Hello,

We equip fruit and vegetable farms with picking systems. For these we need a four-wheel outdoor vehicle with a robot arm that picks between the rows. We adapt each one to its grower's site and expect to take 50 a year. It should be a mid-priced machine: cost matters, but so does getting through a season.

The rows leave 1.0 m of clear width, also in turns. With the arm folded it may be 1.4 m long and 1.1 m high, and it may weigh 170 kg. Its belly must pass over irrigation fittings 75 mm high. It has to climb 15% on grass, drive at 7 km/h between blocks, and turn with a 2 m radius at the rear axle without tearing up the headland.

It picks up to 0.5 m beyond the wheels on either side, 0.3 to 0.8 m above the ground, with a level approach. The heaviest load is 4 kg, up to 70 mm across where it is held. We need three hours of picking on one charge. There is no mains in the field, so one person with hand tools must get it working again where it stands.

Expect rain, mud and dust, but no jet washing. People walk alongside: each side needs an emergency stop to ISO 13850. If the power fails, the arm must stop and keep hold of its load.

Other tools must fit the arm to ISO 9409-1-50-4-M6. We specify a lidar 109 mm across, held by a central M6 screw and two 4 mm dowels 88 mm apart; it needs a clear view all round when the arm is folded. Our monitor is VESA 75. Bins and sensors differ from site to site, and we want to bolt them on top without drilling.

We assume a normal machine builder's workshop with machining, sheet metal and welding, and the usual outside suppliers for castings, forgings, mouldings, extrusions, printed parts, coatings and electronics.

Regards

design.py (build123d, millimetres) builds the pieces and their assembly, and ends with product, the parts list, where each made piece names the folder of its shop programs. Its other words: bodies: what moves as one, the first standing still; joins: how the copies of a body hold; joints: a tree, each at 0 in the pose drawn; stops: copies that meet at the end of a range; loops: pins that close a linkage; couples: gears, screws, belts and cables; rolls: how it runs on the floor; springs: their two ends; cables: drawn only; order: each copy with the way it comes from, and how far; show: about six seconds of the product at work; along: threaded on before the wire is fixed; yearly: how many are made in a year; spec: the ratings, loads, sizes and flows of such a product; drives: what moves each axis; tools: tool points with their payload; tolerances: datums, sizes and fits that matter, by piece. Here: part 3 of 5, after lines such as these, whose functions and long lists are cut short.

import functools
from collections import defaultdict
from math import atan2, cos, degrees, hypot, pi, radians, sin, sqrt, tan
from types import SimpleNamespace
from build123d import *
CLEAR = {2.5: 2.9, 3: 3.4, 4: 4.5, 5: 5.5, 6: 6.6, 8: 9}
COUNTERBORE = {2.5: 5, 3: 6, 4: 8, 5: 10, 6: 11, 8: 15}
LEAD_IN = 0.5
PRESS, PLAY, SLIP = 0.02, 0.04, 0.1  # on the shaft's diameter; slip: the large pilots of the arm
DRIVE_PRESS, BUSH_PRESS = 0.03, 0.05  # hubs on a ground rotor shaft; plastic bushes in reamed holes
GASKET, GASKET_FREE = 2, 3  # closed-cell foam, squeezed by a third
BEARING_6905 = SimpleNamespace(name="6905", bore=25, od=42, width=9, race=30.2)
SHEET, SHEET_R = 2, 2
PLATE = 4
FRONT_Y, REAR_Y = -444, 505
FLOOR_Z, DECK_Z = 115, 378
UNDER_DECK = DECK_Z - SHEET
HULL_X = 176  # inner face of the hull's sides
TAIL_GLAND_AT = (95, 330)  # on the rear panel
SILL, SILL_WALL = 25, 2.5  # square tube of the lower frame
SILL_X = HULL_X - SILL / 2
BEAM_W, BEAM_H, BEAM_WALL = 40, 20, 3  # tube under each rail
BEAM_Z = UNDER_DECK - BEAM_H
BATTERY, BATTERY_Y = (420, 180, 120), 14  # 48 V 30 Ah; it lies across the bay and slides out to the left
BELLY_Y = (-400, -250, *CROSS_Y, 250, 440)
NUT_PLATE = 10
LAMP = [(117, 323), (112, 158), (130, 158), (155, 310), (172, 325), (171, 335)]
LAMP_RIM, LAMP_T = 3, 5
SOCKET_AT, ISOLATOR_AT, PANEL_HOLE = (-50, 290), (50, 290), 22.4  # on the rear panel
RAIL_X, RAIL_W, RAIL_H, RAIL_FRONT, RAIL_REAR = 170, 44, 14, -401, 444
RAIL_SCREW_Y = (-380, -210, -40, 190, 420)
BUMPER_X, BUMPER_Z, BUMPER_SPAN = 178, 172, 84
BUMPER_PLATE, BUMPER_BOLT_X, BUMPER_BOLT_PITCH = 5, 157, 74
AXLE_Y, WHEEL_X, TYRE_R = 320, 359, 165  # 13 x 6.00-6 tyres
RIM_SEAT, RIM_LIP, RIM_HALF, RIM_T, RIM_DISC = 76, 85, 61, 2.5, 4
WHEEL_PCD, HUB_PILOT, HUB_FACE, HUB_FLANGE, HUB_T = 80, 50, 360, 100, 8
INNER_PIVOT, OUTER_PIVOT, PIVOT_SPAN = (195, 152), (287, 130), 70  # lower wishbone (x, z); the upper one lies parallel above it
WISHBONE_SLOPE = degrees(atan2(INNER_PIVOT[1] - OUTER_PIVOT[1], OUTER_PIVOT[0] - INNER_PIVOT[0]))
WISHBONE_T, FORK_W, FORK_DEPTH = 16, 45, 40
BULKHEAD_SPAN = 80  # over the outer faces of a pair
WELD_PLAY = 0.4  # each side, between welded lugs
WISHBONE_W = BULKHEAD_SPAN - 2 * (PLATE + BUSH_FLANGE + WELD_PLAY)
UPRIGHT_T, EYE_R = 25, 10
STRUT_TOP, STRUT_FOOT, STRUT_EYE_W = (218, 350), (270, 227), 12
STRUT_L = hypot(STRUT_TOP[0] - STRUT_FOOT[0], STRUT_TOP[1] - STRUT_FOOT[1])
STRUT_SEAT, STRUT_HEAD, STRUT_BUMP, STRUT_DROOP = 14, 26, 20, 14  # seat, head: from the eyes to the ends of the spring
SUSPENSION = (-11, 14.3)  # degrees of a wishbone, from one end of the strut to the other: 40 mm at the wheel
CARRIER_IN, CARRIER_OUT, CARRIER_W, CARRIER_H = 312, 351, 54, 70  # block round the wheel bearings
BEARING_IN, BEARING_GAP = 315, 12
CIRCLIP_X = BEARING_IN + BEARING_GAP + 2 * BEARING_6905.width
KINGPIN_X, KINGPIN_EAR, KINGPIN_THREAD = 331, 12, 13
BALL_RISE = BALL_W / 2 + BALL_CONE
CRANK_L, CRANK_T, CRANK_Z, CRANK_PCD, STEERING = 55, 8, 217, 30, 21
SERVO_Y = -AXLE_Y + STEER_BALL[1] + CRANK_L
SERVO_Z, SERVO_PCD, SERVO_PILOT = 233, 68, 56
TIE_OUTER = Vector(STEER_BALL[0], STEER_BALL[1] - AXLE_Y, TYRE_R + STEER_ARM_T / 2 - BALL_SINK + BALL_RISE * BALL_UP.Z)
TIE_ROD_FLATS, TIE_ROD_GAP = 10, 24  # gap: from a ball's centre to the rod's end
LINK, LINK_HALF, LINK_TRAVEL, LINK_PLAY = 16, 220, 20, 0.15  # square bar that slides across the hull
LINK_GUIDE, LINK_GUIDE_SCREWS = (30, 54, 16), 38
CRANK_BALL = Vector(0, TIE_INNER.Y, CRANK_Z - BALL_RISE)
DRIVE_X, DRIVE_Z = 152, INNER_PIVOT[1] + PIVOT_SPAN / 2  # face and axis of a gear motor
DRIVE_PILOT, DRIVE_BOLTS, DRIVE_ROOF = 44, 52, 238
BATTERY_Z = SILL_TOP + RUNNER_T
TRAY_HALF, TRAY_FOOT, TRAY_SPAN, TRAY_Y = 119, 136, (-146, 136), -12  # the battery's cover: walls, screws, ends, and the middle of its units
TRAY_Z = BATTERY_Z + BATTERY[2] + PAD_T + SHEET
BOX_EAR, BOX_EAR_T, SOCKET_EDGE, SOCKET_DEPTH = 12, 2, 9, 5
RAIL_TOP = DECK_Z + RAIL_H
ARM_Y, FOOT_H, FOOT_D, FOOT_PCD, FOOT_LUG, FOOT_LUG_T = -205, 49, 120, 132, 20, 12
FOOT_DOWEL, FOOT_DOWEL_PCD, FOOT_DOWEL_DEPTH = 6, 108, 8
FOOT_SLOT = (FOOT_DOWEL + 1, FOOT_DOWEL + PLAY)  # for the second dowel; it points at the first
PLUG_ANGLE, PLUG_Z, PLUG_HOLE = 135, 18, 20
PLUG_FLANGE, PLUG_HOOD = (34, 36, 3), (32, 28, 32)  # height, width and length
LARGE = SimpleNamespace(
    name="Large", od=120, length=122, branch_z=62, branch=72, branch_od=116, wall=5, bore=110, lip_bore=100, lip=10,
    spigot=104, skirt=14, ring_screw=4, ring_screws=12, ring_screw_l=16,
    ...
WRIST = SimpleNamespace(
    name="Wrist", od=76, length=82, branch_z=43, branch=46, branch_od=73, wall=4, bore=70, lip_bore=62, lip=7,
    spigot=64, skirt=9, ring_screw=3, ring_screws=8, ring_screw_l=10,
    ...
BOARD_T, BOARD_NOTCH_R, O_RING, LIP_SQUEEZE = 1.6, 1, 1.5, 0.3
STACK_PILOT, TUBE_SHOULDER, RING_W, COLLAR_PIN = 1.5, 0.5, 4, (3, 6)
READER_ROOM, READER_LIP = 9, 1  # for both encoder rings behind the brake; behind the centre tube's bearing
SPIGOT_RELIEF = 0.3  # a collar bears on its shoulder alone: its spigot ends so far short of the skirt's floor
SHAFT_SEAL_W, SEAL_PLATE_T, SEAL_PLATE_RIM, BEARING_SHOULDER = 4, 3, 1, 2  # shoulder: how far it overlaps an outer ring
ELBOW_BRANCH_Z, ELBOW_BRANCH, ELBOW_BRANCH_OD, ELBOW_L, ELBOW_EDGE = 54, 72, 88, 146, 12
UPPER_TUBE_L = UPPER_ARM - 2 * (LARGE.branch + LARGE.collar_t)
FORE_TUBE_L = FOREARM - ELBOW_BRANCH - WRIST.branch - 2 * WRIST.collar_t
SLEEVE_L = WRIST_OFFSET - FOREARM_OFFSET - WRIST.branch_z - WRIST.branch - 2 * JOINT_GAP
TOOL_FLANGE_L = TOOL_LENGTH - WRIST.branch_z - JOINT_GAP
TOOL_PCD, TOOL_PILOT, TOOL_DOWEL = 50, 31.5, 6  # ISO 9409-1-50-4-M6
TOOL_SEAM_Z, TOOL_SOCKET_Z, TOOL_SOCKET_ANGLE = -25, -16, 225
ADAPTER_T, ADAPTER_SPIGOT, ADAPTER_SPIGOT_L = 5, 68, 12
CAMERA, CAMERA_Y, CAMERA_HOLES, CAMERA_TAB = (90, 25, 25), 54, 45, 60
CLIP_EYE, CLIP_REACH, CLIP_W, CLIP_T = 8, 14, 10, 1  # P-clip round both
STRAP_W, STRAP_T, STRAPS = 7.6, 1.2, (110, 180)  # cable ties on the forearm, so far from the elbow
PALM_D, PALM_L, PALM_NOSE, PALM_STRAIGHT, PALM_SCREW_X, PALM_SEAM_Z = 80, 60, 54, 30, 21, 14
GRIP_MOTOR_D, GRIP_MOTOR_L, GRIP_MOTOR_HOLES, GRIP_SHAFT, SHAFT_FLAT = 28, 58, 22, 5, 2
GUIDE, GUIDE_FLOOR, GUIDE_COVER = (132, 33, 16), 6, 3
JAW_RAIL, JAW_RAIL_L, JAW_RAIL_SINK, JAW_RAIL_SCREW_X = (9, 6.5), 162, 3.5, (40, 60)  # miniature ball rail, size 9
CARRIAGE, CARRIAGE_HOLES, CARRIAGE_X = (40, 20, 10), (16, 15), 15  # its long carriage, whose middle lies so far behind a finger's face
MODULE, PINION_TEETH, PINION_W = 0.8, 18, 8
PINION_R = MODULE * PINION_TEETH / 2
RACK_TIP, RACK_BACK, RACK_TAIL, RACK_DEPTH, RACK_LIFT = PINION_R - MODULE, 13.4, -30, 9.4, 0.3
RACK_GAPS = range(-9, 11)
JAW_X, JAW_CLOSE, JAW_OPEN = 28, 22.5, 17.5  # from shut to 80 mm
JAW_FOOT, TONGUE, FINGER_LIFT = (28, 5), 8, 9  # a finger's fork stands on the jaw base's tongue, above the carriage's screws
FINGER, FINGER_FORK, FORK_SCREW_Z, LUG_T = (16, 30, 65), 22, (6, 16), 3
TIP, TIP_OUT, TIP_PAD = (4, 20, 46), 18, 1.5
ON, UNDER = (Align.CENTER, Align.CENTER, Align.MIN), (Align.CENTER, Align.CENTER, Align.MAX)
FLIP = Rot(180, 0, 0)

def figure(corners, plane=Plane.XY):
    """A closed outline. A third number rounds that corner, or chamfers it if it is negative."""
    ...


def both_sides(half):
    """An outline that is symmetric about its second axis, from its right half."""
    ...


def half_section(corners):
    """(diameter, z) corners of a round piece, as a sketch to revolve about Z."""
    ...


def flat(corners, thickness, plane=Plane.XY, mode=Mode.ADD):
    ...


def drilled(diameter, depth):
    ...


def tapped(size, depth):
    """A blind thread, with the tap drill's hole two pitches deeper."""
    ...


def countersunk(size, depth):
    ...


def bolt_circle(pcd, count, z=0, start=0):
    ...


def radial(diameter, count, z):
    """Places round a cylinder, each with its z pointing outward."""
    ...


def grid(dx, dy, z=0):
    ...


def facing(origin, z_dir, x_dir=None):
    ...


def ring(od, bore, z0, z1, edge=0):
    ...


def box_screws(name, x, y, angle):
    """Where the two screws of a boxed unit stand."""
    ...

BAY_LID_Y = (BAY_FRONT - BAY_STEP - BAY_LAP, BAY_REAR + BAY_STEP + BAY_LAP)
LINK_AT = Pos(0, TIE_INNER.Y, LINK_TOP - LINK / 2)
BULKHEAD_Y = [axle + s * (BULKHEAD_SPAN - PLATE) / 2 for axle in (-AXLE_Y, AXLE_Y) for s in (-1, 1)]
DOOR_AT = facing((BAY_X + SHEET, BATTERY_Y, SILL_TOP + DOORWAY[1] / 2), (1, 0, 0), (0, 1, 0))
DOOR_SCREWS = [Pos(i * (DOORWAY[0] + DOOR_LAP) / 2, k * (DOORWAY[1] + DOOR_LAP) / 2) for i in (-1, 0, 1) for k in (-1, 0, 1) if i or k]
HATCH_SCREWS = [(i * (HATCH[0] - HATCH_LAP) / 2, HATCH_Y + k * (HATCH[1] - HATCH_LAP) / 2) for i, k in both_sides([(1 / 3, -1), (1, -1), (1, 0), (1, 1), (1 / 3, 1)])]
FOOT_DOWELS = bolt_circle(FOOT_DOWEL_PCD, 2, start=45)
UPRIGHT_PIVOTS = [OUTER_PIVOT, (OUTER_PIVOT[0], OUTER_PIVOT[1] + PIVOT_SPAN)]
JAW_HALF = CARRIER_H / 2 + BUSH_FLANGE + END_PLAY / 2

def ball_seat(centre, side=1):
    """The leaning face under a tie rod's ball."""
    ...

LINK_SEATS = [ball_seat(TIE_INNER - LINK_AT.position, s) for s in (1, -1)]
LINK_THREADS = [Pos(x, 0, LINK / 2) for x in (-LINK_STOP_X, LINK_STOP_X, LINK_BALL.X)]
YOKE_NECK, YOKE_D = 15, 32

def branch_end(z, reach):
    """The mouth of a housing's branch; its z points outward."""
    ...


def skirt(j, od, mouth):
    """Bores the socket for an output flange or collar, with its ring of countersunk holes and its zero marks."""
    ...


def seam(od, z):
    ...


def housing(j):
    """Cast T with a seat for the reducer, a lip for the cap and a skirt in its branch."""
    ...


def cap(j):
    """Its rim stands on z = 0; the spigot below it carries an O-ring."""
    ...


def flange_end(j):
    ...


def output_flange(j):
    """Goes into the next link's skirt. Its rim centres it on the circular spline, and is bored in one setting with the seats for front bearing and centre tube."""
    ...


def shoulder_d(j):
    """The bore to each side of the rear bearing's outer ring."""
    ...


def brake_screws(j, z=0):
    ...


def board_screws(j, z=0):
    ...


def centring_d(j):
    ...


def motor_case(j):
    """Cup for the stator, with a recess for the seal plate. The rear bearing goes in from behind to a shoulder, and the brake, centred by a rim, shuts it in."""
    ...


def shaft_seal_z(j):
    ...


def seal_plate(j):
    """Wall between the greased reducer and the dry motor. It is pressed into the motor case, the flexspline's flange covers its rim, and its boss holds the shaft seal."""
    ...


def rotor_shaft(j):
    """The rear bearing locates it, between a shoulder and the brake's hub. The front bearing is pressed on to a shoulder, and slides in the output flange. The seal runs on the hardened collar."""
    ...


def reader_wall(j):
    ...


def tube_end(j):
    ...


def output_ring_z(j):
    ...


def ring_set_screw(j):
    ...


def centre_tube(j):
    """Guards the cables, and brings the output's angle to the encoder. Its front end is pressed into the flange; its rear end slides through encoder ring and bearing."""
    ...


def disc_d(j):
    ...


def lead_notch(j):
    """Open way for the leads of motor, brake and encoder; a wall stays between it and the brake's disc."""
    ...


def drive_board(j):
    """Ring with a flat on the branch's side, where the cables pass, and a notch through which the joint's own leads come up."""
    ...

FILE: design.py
def make_flexspline(j):
    with BuildPart() as part:
        revolve(half_section([(j.flex_d - 1.2, j.flange_z + 0.5), (j.flex_d, j.flange_z + 0.5), (j.flex_d, j.flex_z - 1.2), (j.race_d + 2, j.flex_z - 1.2), (j.race_d + 2, j.race_z), (centring_d(j), j.race_z), (centring_d(j), j.flex_z),
                              (j.race_d + 2, j.flex_z), (j.race_d + 2, j.flex_z - 0.6), (j.flex_d - 1.2, j.flex_z - 0.6)]), Axis.Z)
        with Locations(*bolt_circle(j.outer_pcd, j.screws, start=180 / j.screws)):
            Hole(CLEAR[j.screw] / 2)
    return part.part


def make_wave_generator(j):
    return ring(j.flex_d - 1.4, j.wave_d, *j.wave_z)


def make_stator(j):
    """Laminated core with its end windings."""
    front, rear = j.stator_z
    with BuildPart() as part:
        add(ring(j.stator_d - PLAY, j.air_gap_d + 0.5, front, rear))
        add(ring(j.stator_d - 5, j.air_gap_d + 4, front - 2.5, rear + 2.5, 1))
    return part.part


def make_rotor(j):
    return ring(j.air_gap_d - 0.5, j.rotor_d, *j.stator_z)


def make_brake(j):
    """Magnet body and plates of a spring-applied brake, round the slot in which its disc runs. Its front plate covers the rear bearing's outer ring."""
    z, bore, slot = j.wall_z[1], shoulder_d(j), disc_d(j) + 1
    with BuildPart() as part:
        revolve(half_section([(bore, z), (j.brake_d - PLAY, z), (j.brake_d - PLAY, j.brake_z), (bore, j.brake_z), (bore, z + 4.2), (slot, z + 4.2), (slot, z + 1.8), (bore, z + 1.8)]), Axis.Z)
        with Locations(*brake_screws(j)):
            Hole(CLEAR[j.stack_screw] / 2)
        lead_notch(j)
    return part.part


def hub_square(j, play, z):
    with BuildSketch(Plane.XY.offset(z)) as sketch:
        Circle((shoulder_d(j) - 1 + play) / 2)
        Rectangle(j.hub_flats + play, j.hub_flats + play, mode=Mode.INTERSECT)
    return sketch.sketch


def make_brake_hub(j):
    """Square hub; its nose lies on the rear bearing's inner ring."""
    z = j.wall_z[1]
    with BuildPart() as part:
        extrude(hub_square(j, 0, z + 1), j.brake_z - z)
        add(ring(j.bearing.race - 1, j.tail_d, z, z + 1))
        with Locations((0, 0, z)):
            Hole(j.tail_d / 2)
    return part.part


def make_brake_disc(j):
    """It floats along the hub's square, and so takes no thrust."""
    z = j.wall_z[1] + 2
    with BuildPart() as part:
        add(ring(disc_d(j), j.tail_d, z, z + 2))
        extrude(hub_square(j, PLAY, z), 2, mode=Mode.SUBTRACT)
    return part.part


def make_motor_ring(j):
    return ring(j.tail_d + 16, j.tail_d + DRIVE_PRESS + PLAY, j.brake_z + 1, j.brake_z + 4)


def make_output_ring(j):
    with BuildPart() as part:
        add(ring(j.tube_d + 10, j.tube_d, output_ring_z(j), output_ring_z(j) + RING_W))
        with Locations(ring_set_screw(j) * Pos(0, 0, 1)):
            drilled(2, 6)
    return part.part


def make_reader(j):
    """Centred on the brake, it reads both magnet rings from the rear and bears the centre tube; a key reaches the output ring's set screw through its side."""
    room, seat, hem = j.tail_d + 19, j.tube_bearing.od - PRESS / 2, j.brake_z - STACK_PILOT
    with BuildPart() as part:
        revolve(half_section([(room, j.brake_z), (j.brake_d, j.brake_z), (j.brake_d, hem), (j.case_d, hem), (j.case_d, j.reader_z), (seat, j.reader_z),
                              (seat, reader_wall(j)), (room, reader_wall(j))]), Axis.Z)
        add(ring(j.tube_bearing.od + 3, seat - 2, tube_end(j), tube_end(j) + READER_LIP))
        with Locations(*brake_screws(j, j.reader_z)):
            CounterBoreHole(CLEAR[j.stack_screw] / 2, COUNTERBORE[j.stack_screw] / 2, j.brake_sink)
        with Locations(*board_screws(j, j.reader_z)):
            drilled(j.stack_screw, 8)
        with Locations(ring_set_screw(j) * FLIP):
            drilled(3, j.case_d / 2)
        lead_notch(j)
    return part.part


def make_board_spacer(j):
    return ring(2 * j.stack_screw, j.stack_screw + 0.2, 0, j.spacer)


def make_lip_seal(j):
    lip = j.spigot - SLIP - 2 * LIP_SQUEEZE
    with BuildPart() as part:
        revolve(half_section([(j.bore + 0.2, 0), (j.bore + 0.2, j.flange_z - LEAD_IN), (j.spigot + 2, j.flange_z - LEAD_IN), (lip, 1), (lip, 0)]), Axis.Z)
    return part.part


def make_shaft_seal(j):
    """Its lip faces the grease."""
    z, lip = shaft_seal_z(j), j.collar_d - 2 * LIP_SQUEEZE
    with BuildPart() as part:
        revolve(half_section([(j.seal_d + 0.2, z), (j.seal_d + 0.2, z + SHAFT_SEAL_W), (j.collar_d + 1, z + SHAFT_SEAL_W), (lip, z + 1.5), (lip, z + 1), (j.collar_d + 1.5, z + 0.5), (j.collar_d + 2.5, z + 3), (j.seal_d - 2, z + 3), (j.seal_d - 2, z)]), Axis.Z)
    return part.part


def collar_bore(j):
    return min(j.tube_od - 2 * j.tube_wall - 8, j.spigot - 4 * j.ring_screw)


def collar_pin(j, z):
    """On a tube's outside: the pin that sets a collar's angle while its glue cures."""
    return Rot(0, 0, j.pin_angle) * facing((j.tube_od / 2, 0, z), (1, 0, 0))


def tube_pins(j, length):
    return [collar_pin(j, z) for z in (j.collar_in / 2, length - j.collar_in / 2)]


def arm_tube(j, length):
    """Drawn tube, bored at both ends for its collars."""
    bore, seat = j.tube_od - 2 * j.tube_wall, j.collar_in + 1
    with BuildPart() as part:
        revolve(half_section([(j.tube_seat, 0), (j.tube_od, 0), (j.tube_od, length), (j.tube_seat, length), (j.tube_seat, length - seat), (bore, length - seat), (bore, seat), (j.tube_seat, seat)]), Axis.Z)
        with Locations(*tube_pins(j, length)):
            drilled(COLLAR_PIN[0], j.tube_wall)
    return part.part

def collar(j):
    """Bonded and pinned into a tube's end (z above collar_t); its spigot goes into a housing's branch (z below 0)."""
    plug, bore, end = j.tube_seat - SLIP, collar_bore(j), SPIGOT_RELIEF - j.skirt
    with BuildPart() as part:
        revolve(half_section([(bore, end, -LEAD_IN), (j.spigot - SLIP, end, -LEAD_IN), (j.spigot - SLIP, 0), (j.branch_od, 0), (j.branch_od, j.collar_t, min(j.collar_t - 2, (j.branch_od - j.tube_od) / 2 - 0.5)),
                              (plug, j.collar_t), (plug, j.collar_t + j.collar_in, -LEAD_IN), (bore, j.collar_t + j.collar_in, -LEAD_IN)]), Axis.Z)
        with Locations(*radial(j.spigot, j.ring_screws, -j.skirt / 2)):
            drilled(j.ring_screw, (j.spigot - bore) / 2 + 1)
        with Locations(collar_pin(j, j.collar_t + j.collar_in / 2)):
            drilled(COLLAR_PIN[0], (j.tube_od - bore) / 2 + 1)
    return part.part


def make_large_housing():
    return housing(LARGE)


def make_wrist_housing():
    return housing(WRIST)


def make_large_cap():
    return cap(LARGE)


def make_wrist_cap():
    return cap(WRIST)


def make_large_output_flange():
    return output_flange(LARGE)


def make_wrist_output_flange():
    return output_flange(WRIST)


def make_large_motor_case():
    return motor_case(LARGE)


def make_wrist_motor_case():
    return motor_case(WRIST)


def make_large_seal_plate():
    return seal_plate(LARGE)


def make_wrist_seal_plate():
    return seal_plate(WRIST)


def make_large_rotor_shaft():
    return rotor_shaft(LARGE)


def make_wrist_rotor_shaft():
    return rotor_shaft(WRIST)


def make_large_centre_tube():
    return centre_tube(LARGE)


def make_wrist_centre_tube():
    return centre_tube(WRIST)


def make_large_drive_board():
    return drive_board(LARGE)


def make_wrist_drive_board():
    return drive_board(WRIST)


def make_upper_arm_collar():
    return collar(LARGE)


def make_forearm_collar():
    return collar(WRIST)


# ================================================================ arm: foot, tubes, elbow, wrist sleeve and tool flange
def make_upper_arm_tube():
    return arm_tube(LARGE, UPPER_TUBE_L)


def make_forearm_tube():
    return arm_tube(WRIST, FORE_TUBE_L)


PLUG_AT = Rot(0, 0, PLUG_ANGLE) * facing((FOOT_D / 2 - 2, 0, PLUG_Z), (1, 0, 0))


def make_foot():
    """Four lugs for M8 on a 132 circle, with the wall scalloped for their screws; one dowel places it, and a second, in a slot, sets its angle."""
    with BuildPart() as part:
        Cylinder(FOOT_D / 2, FOOT_H, align=ON)
        with BuildSketch() as lugs:
            Circle(FOOT_D / 2)
            with PolarLocations(FOOT_PCD / 2 - 5, 4):
                RectangleRounded(27, FOOT_LUG + 4, 6)
            fillet([v for v in lugs.vertices() if abs(hypot(v.X, v.Y) - FOOT_D / 2) < 0.01 and min(abs(v.X), abs(v.Y)) > 1], 6.5)
        extrude(amount=FOOT_LUG_T)
        with Locations(*bolt_circle(FOOT_PCD, 4, FOOT_H)):
            drilled(17, FOOT_H - FOOT_LUG_T)
            drilled(CLEAR[8], FOOT_H)
        Hole(LARGE.spigot / 2 - 4)
        with Locations(FOOT_DOWELS[0] * FLIP):
            drilled(FOOT_DOWEL + PRESS, FOOT_DOWEL_DEPTH)
        with BuildSketch(FOOT_DOWELS[1]):
            SlotOverall(*FOOT_SLOT)
        extrude(amount=FOOT_DOWEL_DEPTH, mode=Mode.SUBTRACT)
        skirt(LARGE, FOOT_D, Pos(0, 0, FOOT_H))
        with Locations(PLUG_AT):
            Cylinder(15, 5, align=ON, mode=Mode.SUBTRACT)
            drilled(PLUG_HOLE, 14)
    return part.part


def make_arm_socket():
    """Power and bus connector of the arm, with its square flange."""
    with BuildPart() as part:
        revolve(half_section([(0, -12), (PLUG_HOLE, -12, -1), (PLUG_HOLE, 0), (29, 0), (29, 3), (0, 3)]), Axis.Z)
        with BuildSketch(Plane.XY.offset(3)):
            RectangleRounded(*PLUG_FLANGE[:2], 3)
        extrude(amount=PLUG_FLANGE[2])
    return part.part


def make_arm_plug():
    """Its hood, with a locking lever on each side and the cable's boot."""
    height, width, length = PLUG_HOOD
    start = 3 + PLUG_FLANGE[2]
    with BuildPart() as part:
        with BuildSketch(Plane.XY.offset(start)):
            RectangleRounded(height, width, 5)
        extrude(amount=length)
        with Locations((0, 0, start + 2)):
            Box(height - 12, width + 6, 16, align=ON)
        revolve(half_section([(0, start + length), (24, start + length), (24, 48, 2), (18, 50), (16, 64), (0, 64)]), Axis.Z)
    return part.part


def elbow_core(stock=0):
    room = LARGE.od - 2 * LARGE.wall
    with BuildPart() as part:
        revolve(half_section([(0, 0), (LARGE.spigot - 2 * stock, 0), (LARGE.spigot - 2 * stock, LARGE.skirt - stock), (LARGE.spigot - 8, LARGE.skirt - stock), (LARGE.spigot - 8, LARGE.skirt + 3), (room, LARGE.skirt + 10),
                              (room, ELBOW_L - LARGE.wall, ELBOW_EDGE - LARGE.wall), (0, ELBOW_L - LARGE.wall)]), Axis.Z)
        with Locations(branch_end(ELBOW_BRANCH_Z, ELBOW_BRANCH)):
            Cylinder(WRIST.spigot / 2 - 3, ELBOW_BRANCH, align=UNDER)
            Cylinder(WRIST.spigot / 2 - stock, WRIST.skirt - stock, align=UNDER)
    return part.part


def elbow_body():
    with BuildPart() as part:
        revolve(half_section([(0, 0), (LARGE.od, 0), (LARGE.od, ELBOW_L, ELBOW_EDGE), (0, ELBOW_L)]), Axis.Z)
        end = branch_end(ELBOW_BRANCH_Z, ELBOW_BRANCH)
        revolve(end * half_section([(0, 0), (WRIST.branch_od, 0), (WRIST.branch_od, -WRIST.skirt), (ELBOW_BRANCH_OD, -ELBOW_BRANCH / 2), (ELBOW_BRANCH_OD, -ELBOW_BRANCH), (0, -ELBOW_BRANCH)]), Axis(end.position, (1, 0, 0)))
        fillet([e for e in part.edges() if e.geom_type == GeomType.BSPLINE], 2)
    return part.part


def make_elbow():
    """Closed casting on the third joint's output, with the branch for the forearm."""
    with BuildPart() as part:
        add(elbow_body())
        add(elbow_core(), mode=Mode.SUBTRACT)
        skirt(LARGE, LARGE.od, FLIP)
        skirt(WRIST, WRIST.branch_od, branch_end(ELBOW_BRANCH_Z, ELBOW_BRANCH))
    return part.part


def make_wrist_sleeve():
    """Skirt at z = 0 for the fourth joint's output; a spigot like that output's at the other end."""
    j, end = WRIST, -SLEEVE_L + flange_end(WRIST)
    with BuildPart() as part:
        revolve(half_section([(j.spigot - 16, end, -LEAD_IN), (j.spigot - SLIP, end, -LEAD_IN), (j.spigot - SLIP, -SLEEVE_L), (j.branch_od, -SLEEVE_L, -LEAD_IN), (j.branch_od, 0, -0.3), (j.spigot - 16, 0)]), Axis.Z)
        skirt(j, j.branch_od, Location())
        with Locations(*radial(j.spigot, j.ring_screws, end + j.skirt / 2)):
            drilled(j.ring_screw, 9)
    return part.part


TOOL_SOCKET = Rot(0, 0, TOOL_SOCKET_ANGLE) * facing((WRIST.od / 2, 0, TOOL_SOCKET_Z), (1, 0, 0))


def make_tool_socket():
    """M8 socket for a second tool, under its cap."""
    with BuildPart() as part:
        revolve(half_section([(0, -9), (8, -9, -LEAD_IN), (8, 0), (11, 0), (11, 1.5), (9, 1.5), (9, 6, 1), (0, 6)]), Axis.Z)
    return part.part


def make_tool_flange():
    """Skirt at z = 0; the face is ISO 9409-1-50-4-M6."""
    j, face = WRIST, -TOOL_FLANGE_L
    with BuildPart() as part:
        revolve(half_section([(TOOL_PILOT, face, -LEAD_IN), (63, face, -LEAD_IN), (63, face + 5), (j.od, face + 5, -1), (j.od, 0, -0.3), (j.spigot - 6, 0), (j.spigot - 6, face + 12), (TOOL_PILOT, face + 12)]), Axis.Z)
        skirt(j, j.od, Location())
        with Locations(*bolt_circle(TOOL_PCD, 4, face + 12, 45)):
            drilled(6, 12)
        with Locations((0, TOOL_PCD / 2, face + 12)):
            drilled(TOOL_DOWEL, 12)
        with Locations(TOOL_SOCKET):
            drilled(8, 11)
        add(seam(j.od, TOOL_SEAM_Z), mode=Mode.SUBTRACT)
    return part.part


# ================================================================ gripper and camera
ADAPTER_TOP = ADAPTER_T + ADAPTER_SPIGOT_L


def palm_seats(diameter, z=0):
    """The two radial screws that hold the palm on the adapter."""
    return [Rot(0, 0, 90) * at for at in radial(diameter, 2, z + ADAPTER_SPIGOT_L / 2)]


def make_adapter():
    """Lies on the tool flange; its tab carries the camera, its spigot the gripper."""
    with BuildPart() as part:
        with BuildSketch() as outline:
            Circle(WRIST.od / 2)
            with Locations((0, (CAMERA_Y + 14) / 2)):
                RectangleRounded(CAMERA_TAB, CAMERA_Y + 14, 4)
            fillet([v for v in outline.vertices() if abs(hypot(v.X, v.Y) - WRIST.od / 2) < 0.01 and v.Y > 1], 7)
        extrude(amount=ADAPTER_T)
        Cylinder((ADAPTER_SPIGOT - SLIP) / 2, ADAPTER_TOP, align=ON)
        Cylinder((TOOL_PILOT - PLAY) / 2, 4, align=UNDER)
        Hole(10)
        with Locations((0, 0, ADAPTER_TOP)):
            drilled(GRIP_MOTOR_D + 4, ADAPTER_SPIGOT_L)
        with Locations(*bolt_circle(TOOL_PCD, 4, ADAPTER_TOP, 45)):
            drilled(COUNTERBORE[6], ADAPTER_TOP - 7)
            drilled(CLEAR[6], ADAPTER_TOP)
        with Locations((0, TOOL_PCD / 2)):
            Hole(TOOL_DOWEL / 2 + 0.05)
        with Locations((-CAMERA_HOLES / 2, CAMERA_Y), (CAMERA_HOLES / 2, CAMERA_Y)):
            Hole(CLEAR[3] / 2)
        with Locations(*palm_seats(ADAPTER_SPIGOT, ADAPTER_T)):
            tapped(4, 12)
    return part.part


def make_camera():
    """Stereo depth camera; its back lies on z = 0."""
    width, height, depth = CAMERA
    with BuildPart() as part:
        with BuildSketch():
            SlotOverall(width, height)
        extrude(amount=depth)
        fillet(part.edges().group_by(Axis.Z)[0], 3)
        with Locations(*[(x, 0, depth) for x in (-32, -17, 4, 33)]):
            drilled(9, 1)
        with Locations(*[Pos(s * CAMERA_HOLES / 2, 0) * FLIP for s in (-1, 1)]):
            drilled(3, 6)
    return part.part


def make_cable_clip():
    """Its foot lies on z = 0 under a screw; its eye runs along y."""
    with BuildPart() as part:
        with BuildSketch(Plane.XZ):
            with Locations((CLIP_REACH, CLIP_EYE / 2 + CLIP_T)):
                Circle(CLIP_EYE / 2 + CLIP_T)
                Circle(CLIP_EYE / 2, mode=Mode.SUBTRACT)
            with Locations((-CLIP_W / 2, 0)):
                Rectangle(CLIP_REACH + CLIP_W / 2, CLIP_T, align=Align.MIN)
        extrude(amount=CLIP_W / 2, both=True)
        Hole(2.1)
    return part.part


def make_cable_strap():
    """Drawn tight round the forearm's tube and the leads, which lie on +x."""
    tube, eye = WRIST.tube_od / 2, CLIP_EYE / 2
    lean = (tube - eye) / (tube + eye)
    with BuildPart() as part:
        with BuildSketch():
            for grow, mode in ((STRAP_T, Mode.ADD), (0, Mode.SUBTRACT)):
                near, far = [(x + r * lean, r * sqrt(1 - lean ** 2)) for x, r in ((0, tube + grow), (tube + eye, eye + grow))]
                with BuildLine():
                    ThreePointArc((near[0], -near[1]), (-tube - grow, 0), near)
                    Line(near, far)
                    ThreePointArc(far, (tube + 2 * eye + grow, 0), (far[0], -far[1]))
                    Line((far[0], -far[1]), (near[0], -near[1]))
                make_face(mode=mode)
        extrude(amount=STRAP_W / 2, both=True)
    return part.part


def make_palm():
    """Tapered shell round the gripper's motor."""
    with BuildPart() as part:
        revolve(half_section([(ADAPTER_SPIGOT, 0, -LEAD_IN), (PALM_D, 0, -LEAD_IN), (PALM_D, PALM_STRAIGHT, 12), (PALM_NOSE, PALM_L, 2), (GRIP_MOTOR_D + 1, PALM_L), (GRIP_MOTOR_D + 1, PALM_L - 10), (PALM_NOSE - 2, PALM_L - 10),
                              (ADAPTER_SPIGOT, PALM_STRAIGHT)]), Axis.Z)
        with Locations((-PALM_SCREW_X, 0, PALM_L), (PALM_SCREW_X, 0, PALM_L)):
            drilled(4, 10)
        with Locations(*palm_seats(PALM_D)):
            countersunk(4, 7)
        add(seam(PALM_D, PALM_SEAM_Z), mode=Mode.SUBTRACT)
    return part.part


JAW_END, LUG_Y = JAW_X + FINGER[0] + JAW_OPEN, RACK_BACK - LUG_T
JAW_RAIL_SCREWS = [Pos(s * x, 0) for s in (-1, 1) for x in JAW_RAIL_SCREW_X]
JAW_BASE_Z = GUIDE[2] + GUIDE_COVER + CARRIAGE[2]


def make_jaw_guide():
    """Two greased channels for the racks, either side of the pinion; their outer walls keep the teeth in mesh."""
    length, width, height = GUIDE
    with BuildPart() as part:
        with BuildSketch():
            RectangleRounded(length, width, 3)
        extrude(amount=height)
        with BuildSketch(Plane.XY.offset(height)) as pocket:
            with GridLocations(0, RACK_TIP + RACK_BACK, 1, 2):
                RectangleRounded(2 * (JAW_END + 2.2), RACK_BACK - RACK_TIP + 0.1, 2.2)
            Rectangle(30, RACK_TIP + RACK_BACK)
        extrude(amount=GUIDE_FLOOR - height, mode=Mode.SUBTRACT)
        Hole(5)
        with GridLocations(GRIP_MOTOR_HOLES, 0, 2, 1):
            Hole(CLEAR[2.5] / 2)
        with GridLocations(2 * PALM_SCREW_X, 0, 2, 1):
            Hole(CLEAR[4] / 2)
        with Locations((0, 0, height)), Locations(*JAW_RAIL_SCREWS):
            tapped(3, 8)
    return part.part


def make_guide_cover():
    length, width, _ = GUIDE
    near = JAW_X - JAW_CLOSE - 2
    with BuildPart() as part:
        with BuildSketch():
            RectangleRounded(length, width, 3)
            with PolarLocations(0, 2), Locations(((near + JAW_END) / 2, LUG_Y + LUG_T / 2)):
                Rectangle(JAW_END - near, LUG_T + 0.6, mode=Mode.SUBTRACT)
        extrude(amount=GUIDE_COVER)
        with Locations((0, 0, GUIDE_COVER)), GridLocations(2 * PALM_SCREW_X, 0, 2, 1):
            CounterSinkHole(CLEAR[4] / 2, 4.5, counter_sink_angle=90)
        with Locations(*JAW_RAIL_SCREWS):
            Hole(CLEAR[3] / 2)
    return part.part


def jaw_rail_section(grow=0):
    side, top = JAW_RAIL[0] / 2 + grow, JAW_RAIL[1] + grow
    return figure(both_sides([(side, 0), (side, 3.5), (side - 1, 4.5), (side, 5.5), (side, top)]), Plane.YZ)


def make_jaw_rail():
    with BuildPart() as part:
        extrude(jaw_rail_section(), JAW_RAIL_L / 2, both=True)
        with Locations((0, 0, JAW_RAIL[1])), Locations(*JAW_RAIL_SCREWS):
            CounterBoreHole(CLEAR[3] / 2, COUNTERBORE[3] / 2, JAW_RAIL_SINK)
    return part.part


def make_jaw_carriage():
    length, width, height = CARRIAGE
    with BuildPart() as part:
        with Locations((0, 0, height)):
            Box(length, width, height - 2, align=UNDER)
        extrude(jaw_rail_section(PLAY), length / 2, both=True, mode=Mode.SUBTRACT)
        with Locations(*grid(*CARRIAGE_HOLES, height)):
            drilled(3, 3.5)
    return part.part


JAW_BASE_SCREWS = [Pos(CARRIAGE_X, 0) * at for at in grid(*CARRIAGE_HOLES, JAW_FOOT[1])]


def fork_screws(y):
    """From a finger's root: the two screws that pass through the rack's lug, the fork and the tongue."""
    return [facing((FINGER[0] / 2, y, z), (0, 1, 0)) for z in FORK_SCREW_Z]


def make_jaw_base():
    """A foot on the carriage, and a tongue for the finger; the finger's inner face lies on x = 0."""
    corner = (Align.MIN, Align.CENTER, Align.MIN)
    with BuildPart() as part:
        Box(JAW_FOOT[0], CARRIAGE[1], JAW_FOOT[1], align=corner)
        Box(FINGER[0], TONGUE - PLAY, FINGER_LIFT + FINGER_FORK, align=corner)
        with Locations(*JAW_BASE_SCREWS):
            Hole(CLEAR[3] / 2)
        with Locations((0, 0, FINGER_LIFT)), Locations(*fork_screws(0)):
            Hole(CLEAR[4] / 2)
    return part.part


def make_grip_motor():
    with BuildPart() as part:
        Cylinder(GRIP_MOTOR_D / 2, GRIP_MOTOR_L, align=UNDER)
        Cylinder(4.95, 2, align=ON)
        with Locations((0, 0, 2)):
            drilled(GRIP_SHAFT + 0.05, 12)
        with GridLocations(GRIP_MOTOR_HOLES, 0, 2, 1):
            drilled(2.5, 6)
    return part.part


def make_grip_shaft():
    with BuildPart() as part:
        with Locations((0, 0, -9.9)):
            Cylinder((GRIP_SHAFT - PLAY) / 2, GUIDE_FLOOR + 1 + PINION_W + 9.9, align=ON)
        with Locations((SHAFT_FLAT + 1 - PLAY / 2, 0, GUIDE_FLOOR + 1)):
            Box(2, GRIP_SHAFT, PINION_W, align=ON, mode=Mode.SUBTRACT)
    return part.part


BACKLASH = 0.06


def pinion_bore():
    with BuildSketch() as bore:
        Circle(GRIP_SHAFT / 2)
        with Locations((SHAFT_FLAT + 1, 0)):
            Rectangle(2, GRIP_SHAFT, mode=Mode.SUBTRACT)
    return bore.sketch


def make_pinion():
    """Involute teeth of 20 degrees, with a tooth on +x."""
    base, tip, root = PINION_R * cos(radians(20)), PINION_R + MODULE, PINION_R - 1.25 * MODULE
    involute = lambda r: sqrt(max((r / base) ** 2 - 1, 0)) - atan2(sqrt(max(r * r - base * base, 0)), base)
    half = lambda r: (pi * MODULE / 2 - BACKLASH) / (2 * PINION_R) + involute(PINION_R) - involute(r)
    flank = [(r * cos(half(r)), r * sin(half(r))) for r in (base + (tip - base) * k / 4 for k in range(5))]
    foot = ((root - 0.2) * cos(half(base)), (root - 0.2) * sin(half(base)))
    with BuildSketch() as tooth:
        with BuildLine():
            for s in (-1, 1):
                Spline(*[(x, s * y) for x, y in flank])
            ThreePointArc(flank[-1], (tip, 0), (flank[-1][0], -flank[-1][1]))
            Polyline(flank[0], foot, (foot[0], -foot[1]), (flank[0][0], -flank[0][1]))
        make_face()
    with BuildPart() as part:
        with BuildSketch():
            Circle(root)
            with PolarLocations(0, PINION_TEETH):
                add(tooth.sketch)
            add(pinion_bore(), mode=Mode.SUBTRACT)
        extrude(amount=PINION_W)
    return part.part


LUG_ROOT = JAW_BASE_Z + FINGER_LIFT - GUIDE_FLOOR - RACK_LIFT
LUG_SCREWS = [Pos(JAW_X, 0, LUG_ROOT) * at for at in fork_screws(RACK_BACK)]


def make_jaw_rack():
    """Lies at +y of the pinion. It hangs from its finger by a lug through the cover, clear of floor and cover."""
    end, top, slope = JAW_X + FINGER[0], LUG_ROOT + FINGER_FORK - 0.5, tan(radians(20))
    with BuildPart() as part:
        flat([(RACK_TAIL, 0), (end, 0), (end, top), (JAW_X, top), (JAW_X, RACK_DEPTH), (RACK_TAIL, RACK_DEPTH)], RACK_BACK - RACK_TIP, Plane.XZ.offset(-RACK_BACK))
        flat([(JAW_X, RACK_TIP), (end, RACK_TIP), (end, LUG_Y), (JAW_X, LUG_Y)], top, Plane.XY.offset(RACK_DEPTH), Mode.SUBTRACT)
        with BuildSketch():
            with Locations(*[(pi * MODULE * (k + 0.5), PINION_R) for k in RACK_GAPS]):
                gap = (pi * MODULE / 2 + BACKLASH) / 2
                Polygon(*both_sides([(gap + 1.5 * MODULE * slope, -1.5 * MODULE), (gap - 1.25 * MODULE * slope, 1.25 * MODULE)]), align=None)
        extrude(amount=RACK_DEPTH, mode=Mode.SUBTRACT)
        with Locations(*LUG_SCREWS):
            Hole(CLEAR[4] / 2)
    return part.part


TIP_SCREW_Z = (FINGER[2] + TIP_OUT - TIP[2] + 6, FINGER[2] - 10)


def make_finger():
    """Its inner face lies on x = 0. Its root is forked for the jaw base's tongue, and stepped for the rack's lug."""
    thick, width, length = FINGER
    with BuildPart() as part:
        flat([(0, 0), (thick, 0), (thick, length, 4), (0, length)], width, Plane.XZ.offset(-width / 2))
        for near, far in ((-TONGUE / 2, TONGUE / 2), (LUG_Y, width / 2)):
            flat([(0, near), (thick, near), (thick, far), (0, far)], FINGER_FORK, mode=Mode.SUBTRACT)
        with Locations(*fork_screws(LUG_Y)):
            drilled(CLEAR[4], LUG_Y)
            drilled(4, LUG_Y + width / 2)
        with Locations(*[facing((0, 0, z), (-1, 0, 0)) for z in TIP_SCREW_Z]):
            tapped(3, 7)
    return part.part


def make_fingertip():
    """Drawn flat: x along the finger, from the finger's root."""
    thick, width, length = TIP
    with BuildPart() as part:
        with BuildSketch():
            with Locations((FINGER[2] + TIP_OUT - length / 2, 0)):
                RectangleRounded(length, width, 3)
        extrude(amount=thick)
        with Locations(*[(z, 0, thick) for z in TIP_SCREW_Z]):
            CounterSinkHole(CLEAR[3] / 2, 3.4, counter_sink_angle=90)
    return part.part


def make_finger_pad():
    with BuildPart() as part:
        with BuildSketch():
            RectangleRounded(22, TIP[1] - 2, 2)
        extrude(amount=TIP_PAD)
    return part.part


# ================================================================ where each copy stands, what holds it, and the order of assembly
PLACES, BODIES = defaultdict(list), defaultdict(list)
JOINS, JOINTS, LOOPS, COUPLES, DRIVES, SPRINGS, STOPS, CABLES = [], [], [], [], [], [], [], []
X, Y, Z = Vector(1, 0, 0), Vector(0, 1, 0), Vector(0, 0, 1)
SIDES = (("left", 1), ("right", -1))
FROM_AFAR = 400  # travel of a piece that comes in from the open


def put(name, body, at=Location()):
    PLACES[name].append(at)
    BODIES[body].append(f"{name}-{len(PLACES[name])}")
    return BODIES[body][-1]


def copies(piece, name):
    return [at * piece for at in PLACES[name]]


def xyz(vector):
    return [round(v, 4) for v in vector]


def axis_of(at):
    return Plane(at).z_dir


def spot(at, x, y, z):
    return (at * Pos(x, y, z)).position


def step(names, *moves):
    """One step of assembly: the way that it comes from, or several moves from its place outward."""
    names = [names] if isinstance(names, str) else list(names)
    if len(moves) == 1:
        return [{"put": names, "from": xyz(moves[0].normalized()), "travel": round(moves[0].length, 1) if moves[0].length > 1.01 else FROM_AFAR}]
    return [{"put": names} | ({"path": [xyz(move) for move in moves]} if moves else {})]


def aside(name, steps, *moves):
    """Built as a group, and then put in."""
    return [{"group": name, "steps": steps}] + step("@" + name, *moves)


def fit(name, body, places, join=None, to=None, travel=12):
    """Puts screws, nuts or bushes, each along its own axis; a screw comes from a little more than its length away."""
    ways = defaultdict(list)
    travel += int(name.rpartition("x")[2]) if "screw" in name else 0
    for at in places:
        copy = put(name, body, at)
        ways[tuple(xyz(axis_of(at)))].append(copy)
        if join:
            JOINS.append([copy, to, join])
    return [s for way, names in ways.items() for s in step(names, Vector(way) * travel)]


def joined(kind, first, *others):
    JOINS.extend([first, other, kind] for other in others)
    return first


def hinge(name, on, moves, at, axis, limits=None, **more):
    JOINTS.append({"name": name, "type": "hinge", "on": on, "moves": moves, "at": xyz(at), "axis": xyz(axis), **({"range": list(limits)} if limits else {}), **more})


def pin(first, second, at, axis):
    LOOPS.append({"between": [first, second], "at": xyz(at), "axis": xyz(axis)})


def bearing(b, at, outer_body, inner_body, seat=None, shaft=None):
    """Its rings are pressed into that seat and on that shaft; a ring without one slides."""
    rings = [put(f"Bearing {b.name} outer ring", outer_body, at), put(f"Bearing {b.name} inner ring", inner_body, at)]
    return [joined("press", one, holder) if holder else one for one, holder in zip(rings, (seat, shaft))]


def gland(at, sheet):
    return fit("Cable gland", "frame", [at]) + fit("Gland nut", "frame", [at * Pos(0, 0, -sheet) * FLIP])


TAIL_GLAND = facing((-TAIL_GLAND_AT[0], REAR_Y, TAIL_GLAND_AT[1]), Y)


def lay_out_frame():
    """The welded tub: bulkheads on four long tubes, reamed in line while both ends are still open, and then closed by the hull's sides and the end panels."""
    bulkheads = [put("Bulkhead", "frame", facing((0, y + PLATE / 2, 0), -Y, X)) for y in BULKHEAD_Y]
    sills = [joined("weld", put("Sill", "frame", Pos(s * SILL_X, 0, FLOOR_Z + SILL / 2)), *bulkheads) for _, s in SIDES]
    beams = [joined("weld", put("Beam", "frame", Pos(s * RAIL_X, 0, BEAM_Z + BEAM_H / 2)), *bulkheads) for _, s in SIDES]
    motor_plates = [joined("weld", put("Motor plate", "frame", facing((s * DRIVE_X, AXLE_Y, DRIVE_Z), X * s, Y * s)), sill, *bulkheads[2:]) for (_, s), sill in zip(SIDES, sills)]
    hulls = [joined("weld", put(f"{side.title()} hull", "frame"), sill, beam, plate, *bulkheads) for (side, _), sill, beam, plate in zip(SIDES, sills, beams, motor_plates)]
    lids = [joined("weld", put("Bay lid", "frame", Pos(0, sum(BAY_LID_Y) / 2) * Rot(0, 0, 90 - 90 * s)), hull, beam) for (_, s), hull, beam in zip(SIDES, hulls, beams)]
    servo_plate = joined("weld", put("Servo plate", "frame", Pos(0, SERVO_Y, SERVO_Z)), *hulls)
    nut_plates = [joined("weld", put("Nut plate", "frame", facing((s * BUMPER_BOLT_X, FRONT_Y + SHEET + NUT_PLATE, BUMPER_Z), -Y, X * s)), sill) for (_, s), sill in zip(SIDES, sills)]
    ends = [(facing((0, FRONT_Y + SHEET, 0), -Y, X), "Front panel", nut_plates, "lens"), (facing((0, REAR_Y - SHEET, 0), Y, -X), "Rear panel", sills, "tail lens")]
    panels = [joined("weld", put(name, "frame", at), *beams, *hulls, *below) for at, name, below, _ in ends]
    steps = step(sills[0]) + step(bulkheads, Z) + step(sills[1], -Z) + step(beams, Z)
    door_nuts = fit("Clinch nut M5", "frame", [DOOR_AT * at * Pos(0, 0, -SHEET) * FLIP for at in DOOR_SCREWS], "press", hulls[0])
    sides = [aside("left hull", step(hulls[0]) + door_nuts, X), step(hulls[1], -X)]
    steps += step(motor_plates[0], X) + step(motor_plates[1], -X) + sides[0] + step(servo_plate, -X) + sides[1]
    steps += step(lids[0], X) + step(lids[1], -X) + step(nut_plates, -Y) + step(panels[0], -Y) + step(panels[1], Y)
    for (at, _, _, lens_name), panel in zip(ends, panels):
        for side, s in SIDES:
            lens = joined("glue", put(f"{side.title()} {lens_name}", "frame", at), panel)
            strip = joined("glue", put("LED strip", "frame", at * Pos(s * (LAMP[1][0] + 11), LAMP[1][1] + 80, SHEET - LAMP_T)), lens)
            steps += step(lens, axis_of(at) * -20, Plane(at).x_dir * (-40 * s), Z * FROM_AFAR) + step(strip, axis_of(at) * -20)
    for (_, s), sill, beam in zip(SIDES, sills, beams):
        steps += fit("Rivet nut M5", "frame", [Pos(s * SILL_X, y, FLOOR_Z) * FLIP for y in BELLY_Y], "crimp", sill) + fit("Rivet nut M6", "frame", [Pos(s * RAIL_X, y, UNDER_DECK) for y in RAIL_SCREW_Y], "crimp", beam)
    steps += gland(TAIL_GLAND, SHEET)
    for name, (x, z) in (("Isolator", ISOLATOR_AT), ("Charging socket", SOCKET_AT)):
        at = ends[1][0] * Pos(x, z, SHEET)
        steps += step(put(name, "frame", at), Y) + fit("Panel nut", "frame", [at * Pos(0, 0, -SHEET) * FLIP], travel=45)
    return steps


def pivot_bolt(name, body, at, length):
    """A shoulder screw through that point from between the axles, with its nut toward the robot's end."""
    inward = Y if at.Y < 0 else -Y
    return fit(name, body, [facing(at + inward * length / 2, inward)]) + fit("Lock nut M6", body, [facing(at - inward * length / 2, -inward)], travel=14)


def bushes(body, seat, at, width):
    return fit("Pivot bush", body, [facing(at + Y * (s * width / 2), Y * s) for s in (-1, 1)], "press", seat)


def lay_out_wheel_bearings(axle, block, block_body, wheel):
    """Two sealed bearings, their spacers and a circlip in a block, and the hub pressed through them; its flange runs close to the block and throws dirt off."""
    out, width = axis_of(axle), BEARING_6905.width
    hub = put("Hub", wheel, axle)
    steps = step(bearing(BEARING_6905, axle * Pos(0, 0, BEARING_IN), block_body, wheel, block, hub), out)
    steps += step(put("Outer spacer", block_body, axle * Pos(0, 0, BEARING_IN + width)), out) + step(put("Inner spacer", wheel, axle * Pos(0, 0, BEARING_IN + width)), out)
    steps += step(bearing(BEARING_6905, axle * Pos(0, 0, CIRCLIP_X - width), block_body, wheel, block, hub), out)
    return steps + step(joined("snap", put("Circlip", block_body, axle * Pos(0, 0, CIRCLIP_X)), block), out) + step(hub, out)


def lay_out_half_shaft(name, s, wheel):
    """Gear motor on its plate, and the double Cardan shaft from it to the hub."""
    inner, outer, out = Vector(s * INNER_PIVOT[0], AXLE_Y, DRIVE_Z), Vector(s * OUTER_PIVOT[0], AXLE_Y, TYRE_R), X * s
    along = (outer - inner).normalized()
    across, face = along.cross(Y), facing((s * DRIVE_X, AXLE_Y, DRIVE_Z), out, -Y)
    drive, shaft, crosses = f"{name} drive", f"{name} shaft", (f"{name} inner cross", f"{name} outer cross")
    motor = [put("Gear motor case", "frame", face), put("Gear motor output", drive, face)]
    cardan = [put("Inner yoke", drive, facing(inner, -out, Y)), put("Cross", crosses[0], facing(inner, along, Y)), put("Half shaft", shaft, facing(inner, along, across)),
              put("Cross", crosses[1], facing(outer, along, Y)), put("Outer yoke", wheel, facing(outer, out, Y))]
    hinge(drive, "frame", drive, inner, X)
    hinge(crosses[0], drive, crosses[0], inner, Y)
    hinge(shaft, crosses[0], shaft, inner, across)
    hinge(crosses[1], shaft, crosses[1], outer, across)
    for ear in (-1, 1):
        pin(crosses[1], wheel, outer + Y * (ear * (YOKE_D / 2 - 3)), Y)
    DRIVES.append({"joint": wheel, "by": motor, "rated": 40, "peak": 120, "speed": 770, "brake": True})  # 1.6 N m at 3600 rpm, 28:1, 90%
    return step(motor, out * -20, Y * -130, Z * 300) + fit("Cap screw M6x16", "frame", [face * at for at in grid(DRIVE_BOLTS, DRIVE_BOLTS, PLATE)]), step(cardan, out)

def lay_out_corner(name, s, y):
    """Double wishbone, upright, strut, hub and wheel; in front a knuckle, behind a half shaft."""
    front, out = y < 0, X * s
    corner = Pos(0, y, 0) * Rot(0, 0, 90 - 90 * s)
    point = lambda x, z: Vector(s * x, y, z)
    lower, upper, carrier, can, plunger, knuckle_body, wheel = (f"{name} {part}" for part in ("lower wishbone", "upper wishbone", "upright", "strut", "plunger", "knuckle", "wheel"))
    axle = facing((0, y, TYRE_R), out, Y)
    steps, half_shaft = ([], []) if front else lay_out_half_shaft(name, s, wheel)
    for body, lift in ((lower, 0), (upper, PIVOT_SPAN)):
        pivot = point(INNER_PIVOT[0], INNER_PIVOT[1] + lift)
        wishbone = put("Wishbone", body, corner * Pos(INNER_PIVOT[0], 0, pivot.Z) * Rot(0, WISHBONE_SLOPE, 0))
        steps += aside(body, step(wishbone) + bushes(body, wishbone, pivot, WISHBONE_W), out) + pivot_bolt("Shoulder screw 8x80", "frame", pivot, BULKHEAD_SPAN)
        steps += half_shaft * (body == lower)
    hinge(f"{name} suspension", "frame", lower, point(*INNER_PIVOT), Y * -s, SUSPENSION)
    hinge(upper, "frame", upper, point(INNER_PIVOT[0], INNER_PIVOT[1] + PIVOT_SPAN), Y * -s)
    hinge(carrier, lower, carrier, point(*OUTER_PIVOT), Y * s)
    pin(upper, carrier, point(*UPRIGHT_PIVOTS[1]), Y)

    upright = put("Front upright" if front else "Rear upright", carrier, corner)
    build = step(upright) + [s for pivot in UPRIGHT_PIVOTS for s in bushes(carrier, upright, point(*pivot), UPRIGHT_T)]
    if front:
        knuckle = put("Knuckle" if s > 0 else "Right knuckle", knuckle_body, corner * Pos(0, 0, TYRE_R) * Rot(90 - 90 * s, 0, 0) * Pos(0, 0, -TYRE_R))
        build += fit("Kingpin bush", carrier, [facing(point(KINGPIN_X, TYRE_R + up * JAW_HALF), Z * -up) for up in (-1, 1)], "press", upright, 14)
        build += aside(knuckle_body, step(knuckle) + lay_out_wheel_bearings(axle, knuckle, knuckle_body, wheel) + step(put("Axle plug", wheel, axle), -out), out)
        build += fit("Kingpin", knuckle_body, [facing(point(KINGPIN_X, TYRE_R + up * (CARRIER_H / 2 + KINGPIN_EAR)), Z * up) for up in (-1, 1)])
        hinge(f"{name} kingpin", carrier, knuckle_body, point(KINGPIN_X, TYRE_R), Z)
    else:
        build += lay_out_wheel_bearings(axle, upright, carrier, wheel)
    hinge(wheel, knuckle_body if front else carrier, wheel, point(WHEEL_X, TYRE_R), X)
    steps += aside(carrier, build, out)
    for body, pivot in zip((lower, upper), UPRIGHT_PIVOTS):
        steps += pivot_bolt("Shoulder screw 8x45", body, point(*pivot), FORK_W)
    steps += step(put("Hub washer", wheel, axle * Pos(0, 0, HUB_FACE - 2)), out) + fit("Cap screw M8x35", wheel, [axle * Pos(0, 0, HUB_FACE + 2)])

    foot, top = point(*STRUT_FOOT), point(*STRUT_TOP)
    strut = facing(foot, top - foot, Y.cross(top - foot))
    parts = [put("Strut body", can, strut), put("Strut plunger", plunger, strut), put("Strut spring", plunger, strut * Pos(0, 0, STRUT_SEAT))]
    steps += step(parts, Z * 25, out * FROM_AFAR) + step([put("Strut spacer", "frame", facing(top + Y * (way * (STRUT_EYE_W / 2 + WELD_PLAY)), Y * way)) for way in (-1, 1)], Z)
    steps += pivot_bolt("Shoulder screw 8x80", "frame", top, BULKHEAD_SPAN) + pivot_bolt("Shoulder screw 8x25", carrier, foot, UPRIGHT_T)
    hinge(can, "frame", can, top, Y)
    JOINTS.append({"name": plunger, "type": "slide", "on": can, "moves": plunger, "at": xyz(foot), "axis": xyz(axis_of(strut)), "range": [-STRUT_DROOP, STRUT_BUMP]})
    pin(plunger, carrier, foot, Y)
    SPRINGS.append({"copy": parts[2], "from": [plunger, xyz(spot(strut, 0, 0, STRUT_SEAT))], "to": [can, xyz(spot(strut, 0, 0, STRUT_L - STRUT_HEAD))]})

    middle = axle * Pos(0, 0, WHEEL_X)
    tyre = [put("Rim", wheel, middle), put("Tyre", wheel, facing(middle.position, -X, Y))]
    return steps, step(tyre, out) + fit("Cap screw M8x12", wheel, [axle * at for at in bolt_circle(WHEEL_PCD, 4, HUB_FACE + RIM_DISC, 45)])


def lay_out_rod(name, first, second):
    """A tie rod between two seats, each (body, place). Gives the steps that build it, and for each end those before and after the rod is laid on."""
    inner, outer = (spot(seat, 0, 0, BALL_RISE) for _, seat in (first, second))
    along = (outer - inner).normalized()
    build, under, over = step(put("Tie rod", name, facing(inner + along * TIE_ROD_GAP, along, Y))), [], []
    for (body, seat), centre, way, rod_end, nut in ((first, inner, along, "Rod end", "Thin nut M6"), (second, outer, -along, "Left-hand rod end", "Left-hand nut")):
        unit = [put(rod_end, name, facing(centre, way.cross(Y), way)), put(f"{rod_end} ball", body, seat * Pos(0, 0, BALL_RISE))]
        build += aside(f"{name} end at {body}", step(unit) + step(put(nut, name, facing(centre + way * TIE_ROD_GAP, -way, Y)), way), -way)
        under.append(fit("Ball cone", body, [seat]))
        top = seat * Pos(0, 0, 2 * BALL_RISE)
        over.append(step(put("Ball cone", body, top * FLIP), axis_of(seat) * 8) + cap_screws(6, 25, body, [top]))
    JOINTS.append({"name": name, "type": "ball", "on": first[0], "moves": name, "at": xyz(inner), "axis": xyz(along)})
    LOOPS.append({"between": [name, second[0]], "type": "ball", "at": xyz(outer), "axis": xyz(axis_of(second[1]))})
    return build, under, over


def lay_out_steering():
    """The servo's crank slides the centre link by a drag link; two screw heads on the centre link stop it at the guides."""
    at = Pos(0, SERVO_Y, SERVO_Z)
    servo = [put("Steering servo case", "frame", at), put("Steering servo output", "crank", at)]
    steps = step(servo, Z) + fit("Button screw M5x12", "frame", [at * place * FLIP for place in bolt_circle(SERVO_PCD, 4, -PLATE, 45)])
    crank = Pos(0, SERVO_Y, CRANK_Z)
    steps += step(put("Steering crank", "crank", crank), -Z) + fit("Cap screw M5x16", "crank", [crank * place * FLIP for place in bolt_circle(CRANK_PCD, 4, start=45)])
    hinge("steering", "frame", "crank", at.position, Z, (-STEERING, STEERING))
    DRIVES.append({"joint": "steering", "by": servo, "rated": 36, "peak": 90, "speed": 60, "brake": False})
    JOINTS.append({"name": "centre link", "type": "slide", "on": "frame", "moves": "centre link", "at": xyz(LINK_AT.position), "axis": xyz(X), "range": [-LINK_TRAVEL, LINK_TRAVEL]})
    build, under, over = lay_out_rod("drag link", ("crank", Pos(CRANK_BALL + Z * BALL_RISE) * FLIP), ("centre link", LINK_AT * LINK_THREADS[2]))
    steps += under[0] + aside("drag link", build, -Z) + over[0]
    for _, s in SIDES:
        guide = LINK_AT * facing((s * HULL_X, 0, 0), X * -s, Y)
        screws = [guide * Pos(0, way * LINK_GUIDE_SCREWS / 2) for way in (-1, 1)]
        steps += step(put("Link guide", "frame", guide), X * (-30 * s), -Z * FROM_AFAR) + fit("Button screw M5x25", "frame", [place * Pos(0, 0, -SHEET) * FLIP for place in screws])
        steps += fit("Lock nut M5", "frame", [place * Pos(0, 0, LINK_GUIDE[2]) for place in screws])
    steps += step(put("Centre link", "centre link", LINK_AT), X) + step(under[1][0]["put"], Y * 20) + over[1]
    return steps + cap_screws(6, 14, "centre link", [LINK_AT * place for place in LINK_THREADS[:2]])


def lay_out_tie_rods():
    steps = []
    for (side, s), seat in zip(SIDES, LINK_SEATS):
        build, under, over = lay_out_rod(f"{side} tie rod", ("centre link", LINK_AT * seat), (f"front {side} knuckle", ball_seat(TIE_OUTER, s)))
        steps += under[0] + under[1] + aside(f"{side} tie rod", build, Z) + over[0] + over[1]
    return steps


def box_nuts(units, face, sheet):
    return fit("Clinch nut M4", "frame", [face * Pos(0, 0, -SHEET) * at * FLIP for unit in units for at in box_screws(*unit)], "press", sheet)


def mount_boxes(units, face):
    steps = []
    for unit in units:
        name, x, y, angle = unit
        steps += step(put(name, "frame", face * Pos(x, y) * Rot(0, 0, angle)), axis_of(face)) + fit("Button screw M4x6", "frame", [face * Pos(0, 0, BOX_EAR_T) * at for at in box_screws(*unit)])
    return steps


BELLY_AT, BATTERY_AT = Pos(0, 0, FLOOR_Z), Pos(GASKET / 2 + SHEET / 2, BATTERY_Y, BATTERY_Z)
TRAY_AT, SERVICE_AT = Pos(0, TRAY_Y, TRAY_Z), Pos(160, -316, RAIL_TOP) * Rot(0, 0, 70)
END_PAD_Z = BATTERY_Z + BATTERY[2] / 3
HATCH_TOP = DECK_Z + GASKET + SHEET
DECK_CLIP = Pos(*HATCH_SCREWS[2], HATCH_TOP) * Rot(0, 0, 180)
